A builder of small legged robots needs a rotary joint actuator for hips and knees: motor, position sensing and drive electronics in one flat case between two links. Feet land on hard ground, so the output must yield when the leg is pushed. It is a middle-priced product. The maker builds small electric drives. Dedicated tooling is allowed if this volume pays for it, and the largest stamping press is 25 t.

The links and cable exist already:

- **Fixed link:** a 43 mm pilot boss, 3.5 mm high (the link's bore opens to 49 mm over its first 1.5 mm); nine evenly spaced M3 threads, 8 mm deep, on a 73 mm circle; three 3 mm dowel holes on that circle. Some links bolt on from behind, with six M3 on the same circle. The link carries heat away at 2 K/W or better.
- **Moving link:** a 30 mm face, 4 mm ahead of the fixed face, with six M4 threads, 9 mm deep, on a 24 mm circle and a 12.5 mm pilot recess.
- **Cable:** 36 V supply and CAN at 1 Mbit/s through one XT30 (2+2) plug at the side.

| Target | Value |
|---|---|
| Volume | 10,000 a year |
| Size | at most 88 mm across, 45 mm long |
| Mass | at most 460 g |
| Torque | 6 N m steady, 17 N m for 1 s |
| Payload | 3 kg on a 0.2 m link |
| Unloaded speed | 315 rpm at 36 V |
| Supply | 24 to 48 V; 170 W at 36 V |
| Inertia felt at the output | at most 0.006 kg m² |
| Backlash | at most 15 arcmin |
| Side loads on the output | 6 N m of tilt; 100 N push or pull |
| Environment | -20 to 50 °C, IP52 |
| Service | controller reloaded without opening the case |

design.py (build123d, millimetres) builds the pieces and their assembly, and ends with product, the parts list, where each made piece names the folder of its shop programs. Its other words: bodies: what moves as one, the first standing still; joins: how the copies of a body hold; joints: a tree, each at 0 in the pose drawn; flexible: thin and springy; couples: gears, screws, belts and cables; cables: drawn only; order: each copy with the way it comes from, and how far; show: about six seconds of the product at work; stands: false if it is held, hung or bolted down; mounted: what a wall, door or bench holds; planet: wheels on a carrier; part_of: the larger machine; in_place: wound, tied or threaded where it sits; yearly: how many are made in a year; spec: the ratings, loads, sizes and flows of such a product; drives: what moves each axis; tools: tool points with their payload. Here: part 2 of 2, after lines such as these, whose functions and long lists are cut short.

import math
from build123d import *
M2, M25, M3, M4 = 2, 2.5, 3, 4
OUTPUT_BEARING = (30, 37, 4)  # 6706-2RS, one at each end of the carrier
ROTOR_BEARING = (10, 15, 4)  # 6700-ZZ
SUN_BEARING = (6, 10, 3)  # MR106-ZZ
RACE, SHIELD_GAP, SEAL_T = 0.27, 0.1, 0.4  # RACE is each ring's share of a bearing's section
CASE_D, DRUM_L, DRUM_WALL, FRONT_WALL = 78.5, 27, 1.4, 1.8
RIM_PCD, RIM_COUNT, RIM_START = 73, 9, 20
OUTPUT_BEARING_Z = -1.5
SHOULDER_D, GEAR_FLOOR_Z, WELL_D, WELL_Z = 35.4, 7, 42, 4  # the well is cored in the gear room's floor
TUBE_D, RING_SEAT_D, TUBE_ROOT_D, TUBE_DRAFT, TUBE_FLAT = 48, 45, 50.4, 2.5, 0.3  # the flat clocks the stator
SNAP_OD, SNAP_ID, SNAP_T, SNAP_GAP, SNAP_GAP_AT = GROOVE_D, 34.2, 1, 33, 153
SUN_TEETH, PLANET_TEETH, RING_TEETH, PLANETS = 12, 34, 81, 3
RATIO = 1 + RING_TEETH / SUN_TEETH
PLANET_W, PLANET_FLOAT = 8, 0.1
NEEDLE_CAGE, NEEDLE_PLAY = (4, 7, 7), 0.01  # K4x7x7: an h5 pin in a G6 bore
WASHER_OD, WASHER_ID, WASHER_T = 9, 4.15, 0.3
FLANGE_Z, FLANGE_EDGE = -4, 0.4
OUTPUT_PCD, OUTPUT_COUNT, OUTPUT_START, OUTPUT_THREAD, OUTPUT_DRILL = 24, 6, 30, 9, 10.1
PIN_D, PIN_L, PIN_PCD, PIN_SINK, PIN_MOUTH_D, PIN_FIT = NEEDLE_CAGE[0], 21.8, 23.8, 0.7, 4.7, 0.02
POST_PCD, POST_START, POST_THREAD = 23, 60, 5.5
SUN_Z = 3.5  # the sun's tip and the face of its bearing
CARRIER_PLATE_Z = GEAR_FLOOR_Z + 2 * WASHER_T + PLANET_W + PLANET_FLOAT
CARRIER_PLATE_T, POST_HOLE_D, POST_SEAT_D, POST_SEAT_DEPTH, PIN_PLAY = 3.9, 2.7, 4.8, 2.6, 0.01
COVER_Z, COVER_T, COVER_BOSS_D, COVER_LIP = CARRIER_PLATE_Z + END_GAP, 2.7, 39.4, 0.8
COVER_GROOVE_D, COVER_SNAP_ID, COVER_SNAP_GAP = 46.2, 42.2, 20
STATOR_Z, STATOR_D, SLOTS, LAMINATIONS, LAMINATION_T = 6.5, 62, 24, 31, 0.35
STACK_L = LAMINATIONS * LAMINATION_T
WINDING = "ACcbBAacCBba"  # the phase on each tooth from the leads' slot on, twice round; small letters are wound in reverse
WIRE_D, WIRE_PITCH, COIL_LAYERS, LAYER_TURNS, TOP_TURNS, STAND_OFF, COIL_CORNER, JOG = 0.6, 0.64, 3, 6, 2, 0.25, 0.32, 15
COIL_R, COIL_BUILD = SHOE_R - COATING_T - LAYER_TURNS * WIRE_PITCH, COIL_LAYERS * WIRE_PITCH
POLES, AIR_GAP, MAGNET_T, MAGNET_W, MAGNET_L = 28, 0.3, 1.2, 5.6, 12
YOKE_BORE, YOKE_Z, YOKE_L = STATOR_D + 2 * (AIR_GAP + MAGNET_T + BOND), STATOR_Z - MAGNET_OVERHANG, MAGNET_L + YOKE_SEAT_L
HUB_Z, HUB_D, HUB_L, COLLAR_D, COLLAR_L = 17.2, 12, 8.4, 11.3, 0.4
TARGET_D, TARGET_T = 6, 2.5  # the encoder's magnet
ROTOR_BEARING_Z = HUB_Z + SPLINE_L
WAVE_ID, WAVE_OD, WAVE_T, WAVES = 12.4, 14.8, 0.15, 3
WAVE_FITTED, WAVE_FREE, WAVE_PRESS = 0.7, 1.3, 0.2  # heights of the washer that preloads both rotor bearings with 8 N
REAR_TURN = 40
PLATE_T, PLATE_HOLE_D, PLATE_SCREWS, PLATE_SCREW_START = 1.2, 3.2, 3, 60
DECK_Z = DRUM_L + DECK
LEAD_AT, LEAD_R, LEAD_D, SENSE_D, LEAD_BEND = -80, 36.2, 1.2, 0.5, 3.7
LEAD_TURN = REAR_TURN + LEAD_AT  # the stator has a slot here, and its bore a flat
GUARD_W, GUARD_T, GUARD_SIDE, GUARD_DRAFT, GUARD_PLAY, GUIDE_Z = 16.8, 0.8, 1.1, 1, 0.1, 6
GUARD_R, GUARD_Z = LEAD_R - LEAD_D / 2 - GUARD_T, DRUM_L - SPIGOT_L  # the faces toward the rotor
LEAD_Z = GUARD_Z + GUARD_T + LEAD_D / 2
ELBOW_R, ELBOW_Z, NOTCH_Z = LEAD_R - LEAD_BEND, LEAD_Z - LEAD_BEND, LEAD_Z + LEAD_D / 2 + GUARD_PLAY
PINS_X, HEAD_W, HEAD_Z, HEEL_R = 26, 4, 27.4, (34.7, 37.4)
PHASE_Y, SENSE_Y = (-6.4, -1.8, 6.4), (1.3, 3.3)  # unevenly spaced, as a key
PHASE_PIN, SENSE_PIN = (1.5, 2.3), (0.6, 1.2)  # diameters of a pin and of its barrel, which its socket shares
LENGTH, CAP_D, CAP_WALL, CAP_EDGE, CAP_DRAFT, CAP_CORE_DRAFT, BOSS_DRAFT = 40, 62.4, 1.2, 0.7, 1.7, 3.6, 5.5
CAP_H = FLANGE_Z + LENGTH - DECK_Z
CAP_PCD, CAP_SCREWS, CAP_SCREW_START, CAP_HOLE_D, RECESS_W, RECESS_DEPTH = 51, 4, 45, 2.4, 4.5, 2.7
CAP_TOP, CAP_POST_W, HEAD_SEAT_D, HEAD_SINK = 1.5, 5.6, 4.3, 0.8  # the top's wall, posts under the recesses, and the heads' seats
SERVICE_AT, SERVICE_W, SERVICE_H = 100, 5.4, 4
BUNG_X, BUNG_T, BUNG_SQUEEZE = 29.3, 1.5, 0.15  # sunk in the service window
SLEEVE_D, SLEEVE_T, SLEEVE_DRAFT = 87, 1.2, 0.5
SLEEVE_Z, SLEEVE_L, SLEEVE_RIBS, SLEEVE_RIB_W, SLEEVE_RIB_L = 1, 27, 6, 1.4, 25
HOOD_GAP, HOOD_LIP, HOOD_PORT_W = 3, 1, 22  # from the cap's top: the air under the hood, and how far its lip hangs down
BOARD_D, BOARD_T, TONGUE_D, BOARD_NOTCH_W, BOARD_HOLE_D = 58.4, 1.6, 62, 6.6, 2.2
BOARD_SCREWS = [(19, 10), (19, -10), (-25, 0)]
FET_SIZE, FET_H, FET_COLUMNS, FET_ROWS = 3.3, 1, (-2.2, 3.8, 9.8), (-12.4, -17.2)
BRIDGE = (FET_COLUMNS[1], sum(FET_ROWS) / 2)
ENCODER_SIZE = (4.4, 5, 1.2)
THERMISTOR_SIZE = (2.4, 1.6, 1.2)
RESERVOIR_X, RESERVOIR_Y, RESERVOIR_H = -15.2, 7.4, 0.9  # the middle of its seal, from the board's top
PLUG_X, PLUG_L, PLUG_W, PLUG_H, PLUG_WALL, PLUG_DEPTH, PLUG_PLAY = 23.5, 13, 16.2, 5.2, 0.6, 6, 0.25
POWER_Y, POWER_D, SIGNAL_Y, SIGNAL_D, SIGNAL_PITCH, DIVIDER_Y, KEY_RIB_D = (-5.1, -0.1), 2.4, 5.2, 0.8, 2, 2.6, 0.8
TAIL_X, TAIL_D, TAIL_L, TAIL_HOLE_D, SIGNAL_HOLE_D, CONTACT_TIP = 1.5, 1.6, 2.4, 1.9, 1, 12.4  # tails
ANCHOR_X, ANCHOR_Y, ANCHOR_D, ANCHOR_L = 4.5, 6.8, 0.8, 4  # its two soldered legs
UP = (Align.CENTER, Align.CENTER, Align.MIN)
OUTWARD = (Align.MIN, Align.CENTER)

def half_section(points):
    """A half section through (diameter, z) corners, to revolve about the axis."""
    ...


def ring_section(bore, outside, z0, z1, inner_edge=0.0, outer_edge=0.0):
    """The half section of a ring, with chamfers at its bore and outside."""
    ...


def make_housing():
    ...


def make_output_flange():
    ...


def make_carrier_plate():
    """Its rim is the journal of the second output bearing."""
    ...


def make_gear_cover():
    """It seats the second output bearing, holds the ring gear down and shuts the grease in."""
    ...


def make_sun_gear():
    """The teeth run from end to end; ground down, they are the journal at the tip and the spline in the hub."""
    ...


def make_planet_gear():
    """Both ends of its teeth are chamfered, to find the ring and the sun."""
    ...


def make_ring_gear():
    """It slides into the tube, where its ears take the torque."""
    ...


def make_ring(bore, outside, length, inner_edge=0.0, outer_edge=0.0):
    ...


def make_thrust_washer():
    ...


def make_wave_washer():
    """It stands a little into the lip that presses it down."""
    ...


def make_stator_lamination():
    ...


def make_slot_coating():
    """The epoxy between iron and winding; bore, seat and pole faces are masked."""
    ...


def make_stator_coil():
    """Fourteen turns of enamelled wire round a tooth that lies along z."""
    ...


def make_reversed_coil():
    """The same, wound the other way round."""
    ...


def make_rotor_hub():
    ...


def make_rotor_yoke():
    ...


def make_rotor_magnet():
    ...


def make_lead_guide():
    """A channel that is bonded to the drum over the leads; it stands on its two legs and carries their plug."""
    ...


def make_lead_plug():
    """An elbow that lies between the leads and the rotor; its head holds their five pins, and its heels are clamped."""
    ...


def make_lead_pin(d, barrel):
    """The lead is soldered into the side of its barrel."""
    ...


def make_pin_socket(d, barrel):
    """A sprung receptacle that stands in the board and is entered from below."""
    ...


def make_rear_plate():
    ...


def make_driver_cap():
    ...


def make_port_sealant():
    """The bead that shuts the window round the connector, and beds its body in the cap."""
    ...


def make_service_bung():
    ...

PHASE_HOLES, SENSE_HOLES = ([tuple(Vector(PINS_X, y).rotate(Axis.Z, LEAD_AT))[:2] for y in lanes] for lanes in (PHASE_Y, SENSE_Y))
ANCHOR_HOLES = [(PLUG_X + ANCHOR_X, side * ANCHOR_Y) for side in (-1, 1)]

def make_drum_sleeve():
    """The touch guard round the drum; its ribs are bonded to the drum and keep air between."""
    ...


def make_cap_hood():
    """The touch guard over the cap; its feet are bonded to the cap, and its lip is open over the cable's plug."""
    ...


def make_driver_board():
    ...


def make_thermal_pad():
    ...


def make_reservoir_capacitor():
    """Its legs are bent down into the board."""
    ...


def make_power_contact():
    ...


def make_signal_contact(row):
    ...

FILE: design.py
def make_connector():
    inside = PLUG_W / 2 - PLUG_WALL
    with BuildPart() as plug:
        Box(PLUG_L, PLUG_W, PLUG_H, align=(*OUTWARD, Align.MIN))
        with BuildSketch(Plane.YZ.offset(PLUG_L)):
            for y0, y1 in ((-inside, DIVIDER_Y - PLUG_WALL / 2), (DIVIDER_Y + PLUG_WALL / 2, inside)):
                with Locations((y0, PLUG_H / 2)):
                    Rectangle(y1 - y0, PLUG_H - 2 * PLUG_WALL, align=OUTWARD)
        extrude(amount=-PLUG_DEPTH, mode=Mode.SUBTRACT)
        with BuildSketch(Plane.YZ.offset(PLUG_L)), Locations(*[(sum(POWER_Y) / 2, z) for z in (PLUG_WALL, PLUG_H - PLUG_WALL)]):
            Circle(KEY_RIB_D / 2)  # ribs that guide the cable's plug
        extrude(amount=-PLUG_DEPTH)
        with Locations(*[(0, y) for y in POWER_Y]):
            add(make_power_contact(), mode=Mode.SUBTRACT)
        with Locations((0, SIGNAL_Y)):
            add([make_signal_contact(row) for row in (0, 1)], mode=Mode.SUBTRACT)
        with Locations(*[(x - PLUG_X, y, -TAIL_L) for x, y in ANCHOR_HOLES]):
            Cylinder(ANCHOR_D / 2, ANCHOR_L, align=UP, mode=Mode.SUBTRACT)
    return plug.part


def make_block(size):
    with BuildPart() as block:
        Box(*size, align=UP)
    return block.part


def between_rings(bore, outside):
    race = RACE * (outside - bore)
    return bore + race + SHIELD_GAP, outside - race


def make_bearing(bore, outside, width, seal=0.0):
    """Inner ring, and outer ring with its ball row."""
    row = between_rings(bore, outside)
    with BuildPart() as outer:
        revolve(ring_section(row[1], outside, 0, width, outer_edge=0.2), Axis.Z)
        revolve(ring_section(*row, SHIELD_GAP + seal, width - SHIELD_GAP - seal), Axis.Z)
    return make_ring(bore, row[0] - SHIELD_GAP, width, inner_edge=0.2), outer.part


def make_snap_ring(bore, outside, gap):
    with BuildPart() as ring:
        revolve(ring_section(bore, outside, 0, SNAP_T), Axis.Z, 360 - gap)
    return ring.part


def make_socket_screw(d, length, head_d, key):
    with BuildPart() as screw:
        revolve(half_section([(0, -length), (0.8 * d, -length), (d, 0.1 * d - length), (d, 0), (head_d, 0), (head_d, 0.9 * d),
                              (head_d - 0.2 * d, d), (0, d)]), Axis.Z)
        with BuildSketch(Plane.XY.offset(d)):
            RegularPolygon(key / 2, 6, major_radius=False)
        extrude(amount=-0.55 * d, mode=Mode.SUBTRACT)
    return screw.part


def make_pan_screw(d, length):
    with BuildPart() as screw:
        revolve(half_section([(0, -length), (0.8 * d, -length), (d, 0.1 * d - length), (d, 0), (2 * d, 0), (2 * d, 0.8 * d), (0, 0.8 * d)]), Axis.Z)
        fillet(screw.faces().sort_by(Axis.Z)[-1].edges(), 0.4 * d)
        for plane in (Plane.XZ, Plane.YZ):  # cross recess
            with BuildSketch(plane):
                Polygon((-0.2 * d, 0.25 * d), (0.2 * d, 0.25 * d), (0.55 * d, 0.8 * d), (-0.55 * d, 0.8 * d), align=None)
            extrude(amount=d / 8, both=True, mode=Mode.SUBTRACT)
    return screw.part


AXIS = Plane(origin=(0, 0, SLEEVE_D / 2), x_dir=(0, 0, 1), z_dir=(0, 1, 0)).location
SUN_TURN = 180 / SUN_TEETH  # a gap faces each planet
PLANET_Z = GEAR_FLOOR_Z + WASHER_T + PLANET_FLOAT / 2
COIL_FRONT_Z = STATOR_Z - STAND_OFF - COIL_BUILD
COIL_MID_R = COIL_R + (LAYER_TURNS - TOP_TURNS) * WIRE_PITCH  # the middle of the top layer
COIL_TAIL_R = COIL_MID_R - 1.5 * WIRE_PITCH
PARTS_Z = DECK_Z + BOARD_T


def at(z, turn=0.0):
    return AXIS * Pos(0, 0, z) * Rot(0, 0, turn)


def around(z, pcd, count, start=0.0):
    return [at(z, start + 360 * k / count) * Pos(pcd / 2, 0, 0) for k in range(count)]


def hand(tooth):
    return 1 if WINDING[tooth % len(WINDING)].isupper() else -1


if __name__ == "__main__":
    output_inner, output_outer = make_bearing(*OUTPUT_BEARING, SEAL_T)
    seal = make_ring(*between_rings(*OUTPUT_BEARING[:2]), SEAL_T)
    rotor_inner, rotor_outer = make_bearing(*ROTOR_BEARING)
    sun_inner, sun_outer = make_bearing(*SUN_BEARING)
    output_stations = (OUTPUT_BEARING_Z, COVER_Z)
    lamination, coil, reversed_coil, magnet = make_stator_lamination(), make_stator_coil(), make_reversed_coil(), make_rotor_magnet()
    teeth = [place * Rot(0, 90, 0) for place in around(STATOR_Z + STACK_L / 2, 2 * COIL_R, SLOTS, LEAD_TURN + 180 / SLOTS)]
    planet, washer = make_planet_gear(), make_thrust_washer()
    pin, needles = make_ring(0, PIN_D, PIN_L, outer_edge=0.2), make_ring(*NEEDLE_CAGE, outer_edge=0.2)
    phase_pin, sense_pin = make_lead_pin(*PHASE_PIN), make_lead_pin(*SENSE_PIN)
    phase_socket, sense_socket, anchor = make_pin_socket(*PHASE_PIN), make_pin_socket(*SENSE_PIN), make_ring(0, ANCHOR_D, ANCHOR_L)
    fet, power_contact = make_block((FET_SIZE, FET_SIZE, FET_H)), make_power_contact()
    plate_screw, carrier_screw = make_socket_screw(M3, 6, 5.5, 2.5), make_socket_screw(M25, 6, 4.5, 2)
    board_screw, cap_screw = make_pan_screw(M2, 5), make_pan_screw(M2, 8)
    on_board = at(PARTS_Z, REAR_TURN)
    plug = on_board * Pos(PLUG_X, 0, 0)
    assembly = Compound(children=[
        at(0) * make_housing(),  # Housing-1
        *[at(z) * output_outer for z in output_stations],  # Output bearing outer ring
        *[at(z) * output_inner for z in output_stations],  # Output bearing inner ring
        *[at(z + side) * seal for z in output_stations for side in (SHIELD_GAP, OUTPUT_BEARING[2] - SHIELD_GAP - SEAL_T)],  # Lip seal
        at(OUTPUT_BEARING_Z - SNAP_T, SNAP_GAP_AT + SNAP_GAP / 2) * make_snap_ring(SNAP_ID, SNAP_OD, SNAP_GAP),  # Snap ring-1
        at(GEAR_FLOOR_Z) * make_ring_gear(),  # Ring gear-1
        at(COVER_Z) * make_gear_cover(),  # Gear cover-1
        at(COVER_Z + COVER_T, LEAD_TURN + COVER_SNAP_GAP / 2) * make_snap_ring(COVER_SNAP_ID, COVER_GROOVE_D, COVER_SNAP_GAP),  # Cover snap ring-1
        *[at(STATOR_Z + k * LAMINATION_T, LEAD_TURN) * lamination for k in range(LAMINATIONS)],  # Stator lamination
        at(STATOR_Z, LEAD_TURN) * make_slot_coating(),  # Slot coating-1
        *[place * coil for k, place in enumerate(teeth) if hand(k) > 0],  # Stator coil
        *[place * reversed_coil for k, place in enumerate(teeth) if hand(k) < 0],  # Reversed coil
        at(COIL_FRONT_Z - THERMISTOR_SIZE[2], LEAD_TURN + 180 / SLOTS) * Pos(COIL_MID_R, 0, 0) * make_block(THERMISTOR_SIZE),  # Thermistor-1
        at(FLANGE_Z) * make_output_flange(),  # Output flange-1
        at(SUN_Z) * sun_outer,  # Sun bearing outer ring-1
        at(SUN_Z) * sun_inner,  # Sun bearing inner ring-1
        *[place * pin for place in around(FLANGE_Z + PIN_SINK, PIN_PCD, PLANETS)],  # Planet pin
        *[place * washer for z in (GEAR_FLOOR_Z, CARRIER_PLATE_Z - WASHER_T) for place in around(z, PIN_PCD, PLANETS)],  # Thrust washer
        *[place * needles for place in around(PLANET_Z + (PLANET_W - NEEDLE_CAGE[2]) / 2, PIN_PCD, PLANETS)],  # Needle cage
        *[place * planet for place in around(PLANET_Z, PIN_PCD, PLANETS)],  # Planet gear
        at(CARRIER_PLATE_Z) * make_carrier_plate(),  # Carrier plate-1
        *[place * carrier_screw for place in around(CARRIER_PLATE_Z + CARRIER_PLATE_T - POST_SEAT_DEPTH, POST_PCD, PLANETS, POST_START)],  # Carrier screw
        at(ROTOR_BEARING_Z) * rotor_outer,  # Rotor bearing outer ring-1
        at(ROTOR_BEARING_Z) * rotor_inner,  # Rotor bearing inner ring-1
        at(SUN_Z, SUN_TURN) * make_sun_gear(),  # Sun gear-1
        at(HUB_Z, SUN_TURN) * make_rotor_hub(),  # Rotor hub-1
        at(YOKE_Z, SUN_TURN) * make_rotor_yoke(),  # Rotor yoke-1
        *[place * magnet for place in around(YOKE_Z, 0, POLES, SUN_TURN)],  # Rotor magnet
        at(HUB_Z + HUB_L - TARGET_T) * make_ring(0, TARGET_D, TARGET_T, outer_edge=0.15),  # Encoder magnet-1
        at(ROTOR_BEARING_Z + ROTOR_BEARING[2]) * make_wave_washer(),  # Wave washer-1
        at(0, LEAD_TURN) * make_lead_guide(),  # Lead guide-1
        at(0, LEAD_TURN) * make_lead_plug(),  # Lead plug-1
        *[at(GUARD_Z + GUARD_T, LEAD_TURN) * Pos(PINS_X, y, 0) * phase_pin for y in PHASE_Y],  # Phase pin
        *[at(GUARD_Z + GUARD_T, LEAD_TURN) * Pos(PINS_X, y, 0) * sense_pin for y in SENSE_Y],  # Sense pin
        at(DRUM_L, REAR_TURN) * make_rear_plate(),  # Rear plate-1
        *[place * plate_screw for place in around(DRUM_L + PLATE_T, RIM_PCD, PLATE_SCREWS, REAR_TURN + PLATE_SCREW_START)],  # Plate screw
        at(DECK_Z, REAR_TURN) * make_driver_board(),  # Driver board-1
        at(DECK_Z - ENCODER_SIZE[2], REAR_TURN) * make_block(ENCODER_SIZE),  # Encoder chip-1
        *[on_board * Pos(x, y, 0) * fet for x in FET_COLUMNS for y in FET_ROWS],  # MOSFET
        on_board * Pos(RESERVOIR_X, RESERVOIR_Y, 0) * make_reservoir_capacitor(),  # Reservoir capacitor-1
        *[at(DECK_Z, REAR_TURN) * Pos(x, y, 0) * phase_socket for x, y in PHASE_HOLES],  # Phase socket
        *[at(DECK_Z, REAR_TURN) * Pos(x, y, 0) * sense_socket for x, y in SENSE_HOLES],  # Sense socket
        plug * make_connector(),  # Connector-1
        *[plug * Pos(0, y, 0) * power_contact for y in POWER_Y],  # Power contact
        plug * Pos(0, SIGNAL_Y, 0) * make_signal_contact(0),  # CAN high contact-1
        plug * Pos(0, SIGNAL_Y, 0) * make_signal_contact(1),  # CAN low contact-1
        *[on_board * Pos(x, y, -TAIL_L) * anchor for x, y in ANCHOR_HOLES],  # Anchor leg
        *[on_board * Pos(x, y, 0) * board_screw for x, y in BOARD_SCREWS],  # Board screw
        on_board * Pos(*BRIDGE, FET_H) * make_thermal_pad(),  # Thermal pad-1
        at(DECK_Z, REAR_TURN) * make_driver_cap(),  # Driver cap-1
        at(DECK_Z, REAR_TURN) * make_port_sealant(),  # Port sealant-1
        at(SLEEVE_Z) * make_drum_sleeve(),  # Drum sleeve-1
        at(DECK_Z + CAP_H, REAR_TURN) * make_cap_hood(),  # Cap hood-1
        at(DECK_Z - BUNG_SQUEEZE, REAR_TURN + SERVICE_AT) * Plane.YZ.offset(BUNG_X).location * make_service_bung(),  # Service bung-1
        *[place * cap_screw for place in around(DECK_Z + CAP_H - RECESS_DEPTH - HEAD_SINK, CAP_PCD, CAP_SCREWS, REAR_TURN + CAP_SCREW_START)],  # Cap screw
    ])


def spot(r, turn, z):
    """A point of the product, by radius, angle and station."""
    return [round(v, 3) for v in (at(z, turn) * Pos(r, 0, 0)).position]


def heading(turn, outward, rearward):
    return [round(b - a, 3) for a, b in zip(spot(0, 0, 0), spot(outward, turn, rearward))]


def lead(d, finish, start_r, start, y, barrel):
    """From the winding's front, under the rotor's edge, along the drum behind the guide, and over the plug's elbow to its pin."""
    front_z, lane = FRONT_WALL + LEAD_D, lambda r: (r, math.degrees(math.asin(y / r)))
    way = [(start_r, start, COIL_FRONT_Z - LEAD_D + d, 1, -0.5), (*lane(ELBOW_R), front_z, 1, 0), (*lane(LEAD_R), front_z + LEAD_BEND, 0, 1),
           (*lane(LEAD_R), ELBOW_Z, 0, 1), (*lane(ELBOW_R), LEAD_Z, -1, 0), (*lane(math.hypot(PINS_X + barrel / 2, y)), LEAD_Z, -1, 0)]
    return {"d": d, "finish": finish,
            "through": [["case", spot(r, LEAD_TURN + a, z), heading(LEAD_TURN, out, back)] for r, a, z, out, back in way]}


def link(first, end, lane, end_r=COIL_R + WIRE_PITCH):
    """The wire from the tail of a coil, round the front of the stator, to the root of the next; places are in slots from that of the leads."""
    pitch, lane_r, lane_z = 360 / SLOTS, TUBE_ROOT_D / 2 + WIRE_PITCH, COIL_FRONT_Z - (lane + 0.5) * WIRE_PITCH
    steps = max(2, round(first - end))
    way = [(COIL_TAIL_R, first, COIL_FRONT_Z - WIRE_D / 2), *[(lane_r, first + (end - first) * k / steps, lane_z) for k in range(1, steps)],
           (end_r, end, COIL_FRONT_Z + WIRE_D / 2)]
    return {"d": WIRE_D, "finish": "copper",
            "through": [["case", spot(r, LEAD_TURN + k * pitch, z), heading(LEAD_TURN + k * pitch - 90, 1, 0)] for r, k, z in way]}


def tail(tooth):
    """Where a coil's wire leaves it, in the slot to one side or the other."""
    return tooth + 0.5 - 0.46 * hand(tooth)


# Each phase has two neighbouring teeth in every six, in series from the tooth where its lead ends; every coil is entered at its start
PHASE_TEETH = [[k for k in range(first, first - SLOTS, -1) if WINDING[k % len(WINDING)].upper() == WINDING[first].upper()] for first in (-2, -1, 1)]
STAR_TAILS = sorted((tail(teeth[-1]) for teeth in PHASE_TEETH), reverse=True)


def copies(name, count, first=1):
    return [f"{name}-{k}" for k in range(first, first + count)]


def rings(bearing, k):
    return [f"{bearing} outer ring-{k}", f"{bearing} inner ring-{k}"]


def from_rear(*names, travel=45):
    return {"put": list(names), "from": [0, 1, 0], "travel": travel}


def from_front(*names, travel=45):
    return {"put": list(names), "from": [0, -1, 0], "travel": travel}


def made(folder, material, finish):
    return {"folder": folder, "material": material, "finish": finish}


EACH_PLANET = range(1, PLANETS + 1)
OUTPUT_UNIT = {"bought": "ball bearing 6706-2RS C3 30x37x4", "material": "bearing steel 100Cr6", "finish": "steel"}
ROTOR_UNIT = {"bought": "ball bearing 6700-ZZ C3 10x15x4", "material": "bearing steel 100Cr6", "finish": "steel"}
SUN_UNIT = {"bought": "ball bearing MR106-ZZ 6x10x3", "material": "bearing steel 100Cr6", "finish": "steel"}
PLUG_UNIT = "board connector XT30PW (2+2)-M, 15 A, 30 A peak"
CONTACTS = [*copies("Power contact", 2), "CAN high contact-1", "CAN low contact-1", *copies("Anchor leg", 2)]
COILS = [*copies("Stator coil", SLOTS // 2), *copies("Reversed coil", SLOTS // 2)]
LEAD_PINS = [*copies("Phase pin", len(PHASE_Y)), *copies("Sense pin", len(SENSE_Y))]
SOCKETS = [*copies("Phase socket", len(PHASE_Y)), *copies("Sense socket", len(SENSE_Y))]
GILDED = {"material": "brass C360", "finish": "gold"}
WEATHER_COAT = "black paint on zinc flake"  # ISO 10683 with a black top coat, 480 h of salt spray, for the screws on the outside

product = {
    "name": "Quasi-direct drive joint actuator, 17 N m",
    "yearly": 10000,
    "part_of": "legged robot",
    "stands": False,
    "mounted": ["Housing-1"],
    "pieces": {
        "Housing": made("housing", "aluminium A380", "#2e2e30 paint"),
        "Output flange": made("output_flange", "aluminium 7075-T6", "aluminium"),
        "Carrier plate": made("carrier_plate", "aluminium 7075-T6", "aluminium"),
        "Gear cover": made("gear_cover", "aluminium 6061-T6", "aluminium"),
        "Sun gear": made("sun_gear", "case-hardening steel 16MnCr5", "steel"),
        "Planet gear": made("planet_gear", "case-hardening steel 16MnCr5", "steel"),
        "Ring gear": made("ring_gear", "alloy steel 42CrMo4", "steel"),
        "Thrust washer": made("thrust_washer", "spring steel", "steel"),
        "Stator lamination": made("stator_lamination", "electrical steel M270-35A", "steel"),
        "Stator coil": {**made("stator_coil", "copper", "copper"), "flexible": True},
        "Reversed coil": {**made("reversed_coil", "copper", "copper"), "flexible": True},
        "Rotor hub": made("rotor_hub", "aluminium A380", "aluminium"),
        "Rotor yoke": made("rotor_yoke", "mild steel S235", "zinc steel"),
        "Lead guide": made("lead_guide", "PBT-GF30 V0", "black plastic"),
        "Lead plug": made("lead_plug", "PBT-GF30 V0", "black plastic"),
        "Service bung": made("service_bung", "rubber EPDM", "black rubber"),

        "Rear plate": made("rear_plate", "aluminium A380", "#2e2e30 paint"),
        "Driver board": made("driver_board", "FR4", "green"),
        "Thermal pad": made("thermal_pad", "silicone", "#8fb4d0 rubber"),
        "Driver cap": made("driver_cap", "aluminium A380", "#2e2e30 paint"),
        "Drum sleeve": made("drum_sleeve", "PBT-GF30 V0", "black plastic"),
        "Cap hood": made("cap_hood", "PBT-GF30 V0", "black plastic"),
        "Output bearing outer ring": {**OUTPUT_UNIT, "grams": 4.2},
        "Output bearing inner ring": {**OUTPUT_UNIT, "grams": 2.7},
        "Lip seal": {**OUTPUT_UNIT, "material": "rubber NBR", "finish": "black rubber", "grams": 0.1},
        "Rotor bearing outer ring": {**ROTOR_UNIT, "grams": 1.2},
        "Rotor bearing inner ring": {**ROTOR_UNIT, "grams": 0.7},
        "Sun bearing outer ring": {**SUN_UNIT, "grams": 0.45},
        "Sun bearing inner ring": {**SUN_UNIT, "grams": 0.25},
        "Needle cage": {"bought": "needle roller cage K4x7x7, greased", "finish": "steel", "grams": 0.5},
        "Snap ring": {"bought": "snap ring (circlip) for a 37 bore, 1 thick", "material": "spring steel", "finish": "blackened steel", "flexible": True},
        "Cover snap ring": {"bought": "snap ring (circlip) for a 45 bore, 1 thick", "material": "spring steel", "finish": "blackened steel", "flexible": True},
        "Wave washer": {"bought": f"wave washer for a 15 bearing, {WAVE_ID}x{WAVE_OD}x{WAVE_T}, {WAVE_FREE} high when free",
                        "material": "spring steel", "finish": "steel", "flexible": True},
        "Planet pin": {"bought": "needle roller ISO 3096 4x21.8 G2", "material": "bearing steel 100Cr6", "finish": "blackened steel"},
        "Port sealant": {"bought": "MS polymer sealant", "finish": "black rubber", "grams": 0.02},
        "Slot coating": {"bought": "insulating epoxy resin, class F", "finish": "#2f7d4f plastic", "grams": 1.4},
        "Reservoir capacitor": {"bought": "electrolytic capacitor 47uF 80V 105C 8x11.5", "finish": "black plastic", "grams": 1},
        "Rotor magnet": {"bought": f"NdFeB arc magnet N45SH {MAGNET_W}x{MAGNET_T}x{MAGNET_L}", "finish": "nickel", "grams": 0.6},  # poles alternate
        "Encoder magnet": {"bought": "MAGNET 6x2.5"},  # magnetised across its diameter
        "Thermistor": {"bought": "NTC thermistor 10k with leads", "finish": "black plastic", "grams": 0.05},
        "Encoder chip": {"bought": "AS5047D 14-bit magnetic encoder chip", "finish": "black plastic", "grams": 0.06},
        "MOSFET": {"bought": "ISZ053N08NM6 MOSFET 80 V 90 A, 5.3 milliohm, 175 C", "finish": "black plastic", "grams": 0.03},
        "Connector": {"bought": PLUG_UNIT, "material": "PA6", "finish": "black plastic", "grams": 0.8},
        "Power contact": {"bought": PLUG_UNIT, **GILDED, "grams": 0.5},
        "CAN high contact": {"bought": PLUG_UNIT, **GILDED, "grams": 0.06},
        "CAN low contact": {"bought": PLUG_UNIT, **GILDED, "grams": 0.05},
        "Anchor leg": {"bought": PLUG_UNIT, **GILDED, "grams": 0.02},
        "Phase pin": {"bought": "connector pin 1.5 with solder barrel, 15 A, 30 A peak", **GILDED, "grams": 0.14},
        "Sense pin": {"bought": "connector pin 0.6 with solder barrel", **GILDED, "grams": 0.03},
        "Phase socket": {"bought": "board receptacle for a 1.5 pin, 15 A, 30 A peak", **GILDED, "grams": 0.1},
        "Sense socket": {"bought": "board receptacle for a 0.6 pin", **GILDED, "grams": 0.03},
        "Carrier screw": {"bought": "ISO4762 M2.5x6"},
        "Plate screw": {"bought": "ISO4762 M3x6", "finish": WEATHER_COAT},
        "Board screw": {"bought": "ISO7045 M2x5"},
        "Cap screw": {"bought": "ISO7045 M2x8", "finish": WEATHER_COAT},
    },
    "bodies": {
        "case": ["Housing-1"],
        "output": ["Output flange-1", "Carrier plate-1", "Sun bearing outer ring-1", *copies("Output bearing inner ring", 2),
                   *copies("Planet pin", PLANETS), *copies("Needle cage", PLANETS), *copies("Thrust washer", 2 * PLANETS),
                   *copies("Carrier screw", PLANETS)],
        "rotor": ["Rotor hub-1", "Sun gear-1", "Rotor yoke-1", "Encoder magnet-1", "Sun bearing inner ring-1",
                  "Rotor bearing inner ring-1", *copies("Rotor magnet", POLES)],
        **{f"planet {k}": [f"Planet gear-{k}"] for k in EACH_PLANET},
    },
    # The output's two bearings straddle the gears. A pull on the flange goes by its shoulder to the front bearing and its snap ring,
    # a push by its posts to the rear bearing, the cover and the cover's snap ring. Their thin rings slide on, and compound holds them.
    # The rotor runs in two bearings only, the sun's in the flange and its own in the rear plate, where it slides against the wave washer.
    # All screws have threadlocker, and the sun's compound also stops its tooth gaps inside its bearing; neither is listed
    "joins": [
        *[[name, "Housing-1", "glue"] for name in ("Output bearing outer ring-1", "Ring gear-1", "Gear cover-1", "Lead guide-1")],
        ["Output bearing inner ring-1", "Output flange-1", "glue"],
        ["Output bearing outer ring-2", "Gear cover-1", "glue"],
        ["Output bearing inner ring-2", "Carrier plate-1", "glue"],
        *[[name, "Housing-1", "snap"] for name in ("Snap ring-1", "Cover snap ring-1")],
        # The laminations have a self-bonding varnish; the stack is gathered on a mandrel with the bore's flat, and baked as one
        *[[name, "Housing-1", "glue"] for name in copies("Stator lamination", LAMINATIONS)],
        *[[f"Stator lamination-{k + 1}", f"Stator lamination-{k}", "glue"] for k in range(1, LAMINATIONS)],
        ["Slot coating-1", "Stator lamination-1", "glue"],
        *[[name, "Slot coating-1", "glue"] for name in COILS],  # impregnating varnish
        ["Thermistor-1", "Stator coil-1", "glue"],
        *[[name, "Output flange-1", "press"] for name in (*copies("Planet pin", PLANETS), "Sun bearing outer ring-1")],
        *[[name, "Rotor hub-1", "press"] for name in ("Rotor bearing inner ring-1", "Sun gear-1", "Rotor yoke-1")],
        ["Sun bearing inner ring-1", "Sun gear-1", "glue"],
        *[[name, seat, "glue"] for name in copies("Rotor magnet", POLES) for seat in ("Rotor yoke-1", "Rotor hub-1")],
        ["Encoder magnet-1", "Rotor hub-1", "glue"],
        *[[name, "Lead plug-1", "press"] for name in LEAD_PINS],
        ["Lead plug-1", "Rear plate-1", "glue"],  # a bead of sealant, which also shuts the motor off from the board
        *[[name, "Driver board-1", "solder"] for name in (*copies("MOSFET", 6), *CONTACTS, *SOCKETS, "Encoder chip-1", "Reservoir capacitor-1")],
        ["Port sealant-1", "Driver cap-1", "glue"],
        ["Service bung-1", "Driver cap-1", "press"],
        ["Drum sleeve-1", "Housing-1", "glue"],  # dabs of silicone, as under the hood
        ["Cap hood-1", "Driver cap-1", "glue"],
    ],
    "joints": [
        {"name": "output", "type": "hinge", "on": "case", "moves": "output", "at": spot(0, 0, 0), "axis": [0, -1, 0]},
        {"name": "rotor", "type": "hinge", "on": "case", "moves": "rotor", "at": spot(0, 0, ROTOR_BEARING_Z), "axis": [0, -1, 0]},
        *[{"name": f"planet {k}", "type": "hinge", "on": "output", "moves": f"planet {k}",
           "at": spot(PIN_PCD / 2, 360 * (k - 1) / PLANETS, PLANET_Z + PLANET_W / 2), "axis": [0, -1, 0]} for k in EACH_PLANET],
    ],
    "couples": [
        {"follows": "rotor", "drive": "output", "ratio": RATIO, "between": ["Sun gear-1", "Planet gear-1"], "planet": True},
        *[{"follows": f"planet {k}", "drive": "output", "ratio": -RING_TEETH / PLANET_TEETH,
           "between": [f"Planet gear-{k}", "Ring gear-1"], "planet": True} for k in EACH_PLANET],
    ],
    "drives": [{"joint": "output", "by": ["Stator lamination-1", "Rotor magnet-1"], "rated": 6, "peak": 17, "speed": 1890, "brake": False}],
    "tools": [{"on": "Output flange-1", "at": spot(0, 0, FLANGE_Z), "payload_kg": 3}],  # it hangs on the host's 0.2 m link, not on the axis
    # VBUS: 36 V (24 to 48), 6 A rated and 15 A at the peak, from the robot's fused supply through the connector's power contacts.
    # The surge diode clamps at 77 V, under the ratings of all that is on this rail (80 V for MOSFETs, gate driver and reservoir, 100 V for the rest).
    # The host stops the joint by cutting VBUS. Above 53 V the controller opens the bridge, so that braking can't pump up a cut rail.
    # +3V3: 0.15 A from the board's step-down converter, for the controller, the encoder and the CAN transceiver.
    # Motor: 7 A rated, 23 A peak (amplitudes), from the six MOSFETs through three sockets, the lead plug and three stranded 0.5 mm2 leads.
    # The rated torque holds with the case bolted to a metal link of 2 K/W or better. The controller sums each phase's I2t from its
    # shunt, and cuts the peak back after 1 s. The motor has no brake and no fan.
    # The plug lies folded outward on its leads while the rotor goes in, and is then laid on the guide.
    # Winding thermistor: two thin leads to the plug's small pins, a divider, a filter capacitor and the controller's ADC. The encoder is on the board, on SPI.
    # CAN, 1 Mbit/s: the connector's two small contacts.
    "cables": [
        *[lead(LEAD_D, f"{colour} plastic", COIL_R + WIRE_PITCH, start, y, PHASE_PIN[1])
          for colour, start, y in zip(("red", "yellow", "blue"), (-18, -3, 18), PHASE_Y)],
        *[lead(SENSE_D, "white plastic", COIL_MID_R + THERMISTOR_SIZE[0] / 2, start, y, SENSE_PIN[1]) for start, y in zip((6.5, 8.5), SENSE_Y)],
        *[link(tail(first), second + 0.5, lane) for lane, teeth in enumerate(PHASE_TEETH) for first, second in zip(teeth, teeth[1:])],
        *[link(first, second, 0, COIL_TAIL_R) for first, second in zip(STAR_TAILS, STAR_TAILS[1:])],  # the star point joins the last three tails
    ],
    "order": [
        {"put": ["Housing-1"]},
        from_front(*rings("Output bearing", 1), *copies("Lip seal", 2)),
        from_front("Snap ring-1"),
        from_rear("Ring gear-1"),
        {"group": "stator", "steps": [
            {"put": ["Stator lamination-1"]},
            *[from_rear(name, travel=2) for name in copies("Stator lamination", LAMINATIONS - 1, 2)],
            {"put": ["Slot coating-1"], "in_place": "poured"},
            *[{"put": [name], "in_place": "wound"} for name in COILS],
            from_front("Thermistor-1", travel=5)]},
        from_rear("@stator"),
        from_rear("Lead guide-1"),
        {"group": "carrier", "steps": [
            {"put": ["Output flange-1"]},
            from_rear(*rings("Sun bearing", 1)),
            from_front(*copies("Planet pin", PLANETS)),
            from_rear(*copies("Thrust washer", PLANETS)),
            from_rear(*copies("Planet gear", PLANETS)),
            from_rear(*copies("Needle cage", PLANETS)),
            from_rear(*copies("Thrust washer", PLANETS, PLANETS + 1)),
            from_rear("Carrier plate-1"),
            from_rear(*copies("Carrier screw", PLANETS))]},
        from_rear("@carrier"),
        # The gear room is filled for life with 1.2 g of lithium complex EP grease, NLGI 2, and the cover shuts it in
        {"group": "cover", "steps": [{"put": ["Gear cover-1"]}, from_front(*rings("Output bearing", 2), *copies("Lip seal", 2, 3))]},
        from_rear("@cover"),
        from_rear("Cover snap ring-1"),
        {"group": "rotor", "steps": [
            {"put": ["Rotor hub-1"]},
            from_front("Sun gear-1"),
            from_front("Rotor yoke-1"),
            from_front(*copies("Rotor magnet", POLES), travel=15),
            from_rear(*rings("Rotor bearing", 1)),
            from_rear("Encoder magnet-1")]},
        from_rear("@rotor"),
        {"group": "plug", "steps": [{"put": ["Lead plug-1"]}, from_rear(*LEAD_PINS)]},
        from_rear("@plug"),
        {"group": "plate", "steps": [{"put": ["Rear plate-1"]}, from_front("Wave washer-1")]},  # grease keeps it in the bore
        from_rear("@plate"),
        from_rear(*copies("Plate screw", PLATE_SCREWS)),
        {"group": "driver", "steps": [
            {"put": ["Driver board-1"]},
            from_front("Encoder chip-1"),
            from_rear(*copies("MOSFET", 6)),
            from_rear("Reservoir capacitor-1"),
            from_rear(*SOCKETS),
            from_rear("Connector-1", *CONTACTS)]},
        from_rear("@driver"),
        from_rear(*copies("Board screw", len(BOARD_SCREWS))),
        {"group": "cap", "steps": [{"put": ["Driver cap-1"]}, from_front("Thermal pad-1"), from_front("Service bung-1")]},
        from_rear("@cap"),
        from_rear(*copies("Cap screw", CAP_SCREWS)),
        {"put": ["Port sealant-1"], "in_place": "poured"},
        from_rear("Drum sleeve-1"),
        from_rear("Cap hood-1"),
    ],
    "show": [{"move": {"output": 90}, "seconds": 1}, {"move": {"output": -60}, "seconds": 1.5},
             {"move": {"output": 360}, "seconds": 3.5, "steady": True}],
    "spec": {"size": [SLEEVE_D, LENGTH + HOOD_GAP + SLEEVE_T, SLEEVE_D], "grams": 440, "volts": 36, "watts": 170, "ip": 52,
             "mates": [["Housing-1", f"PCD {RIM_PCD}"], ["Output flange-1", f"PCD {OUTPUT_PCD}"]],
             "loads": [{"joint": "output", "newton_metres": 17}]},
}
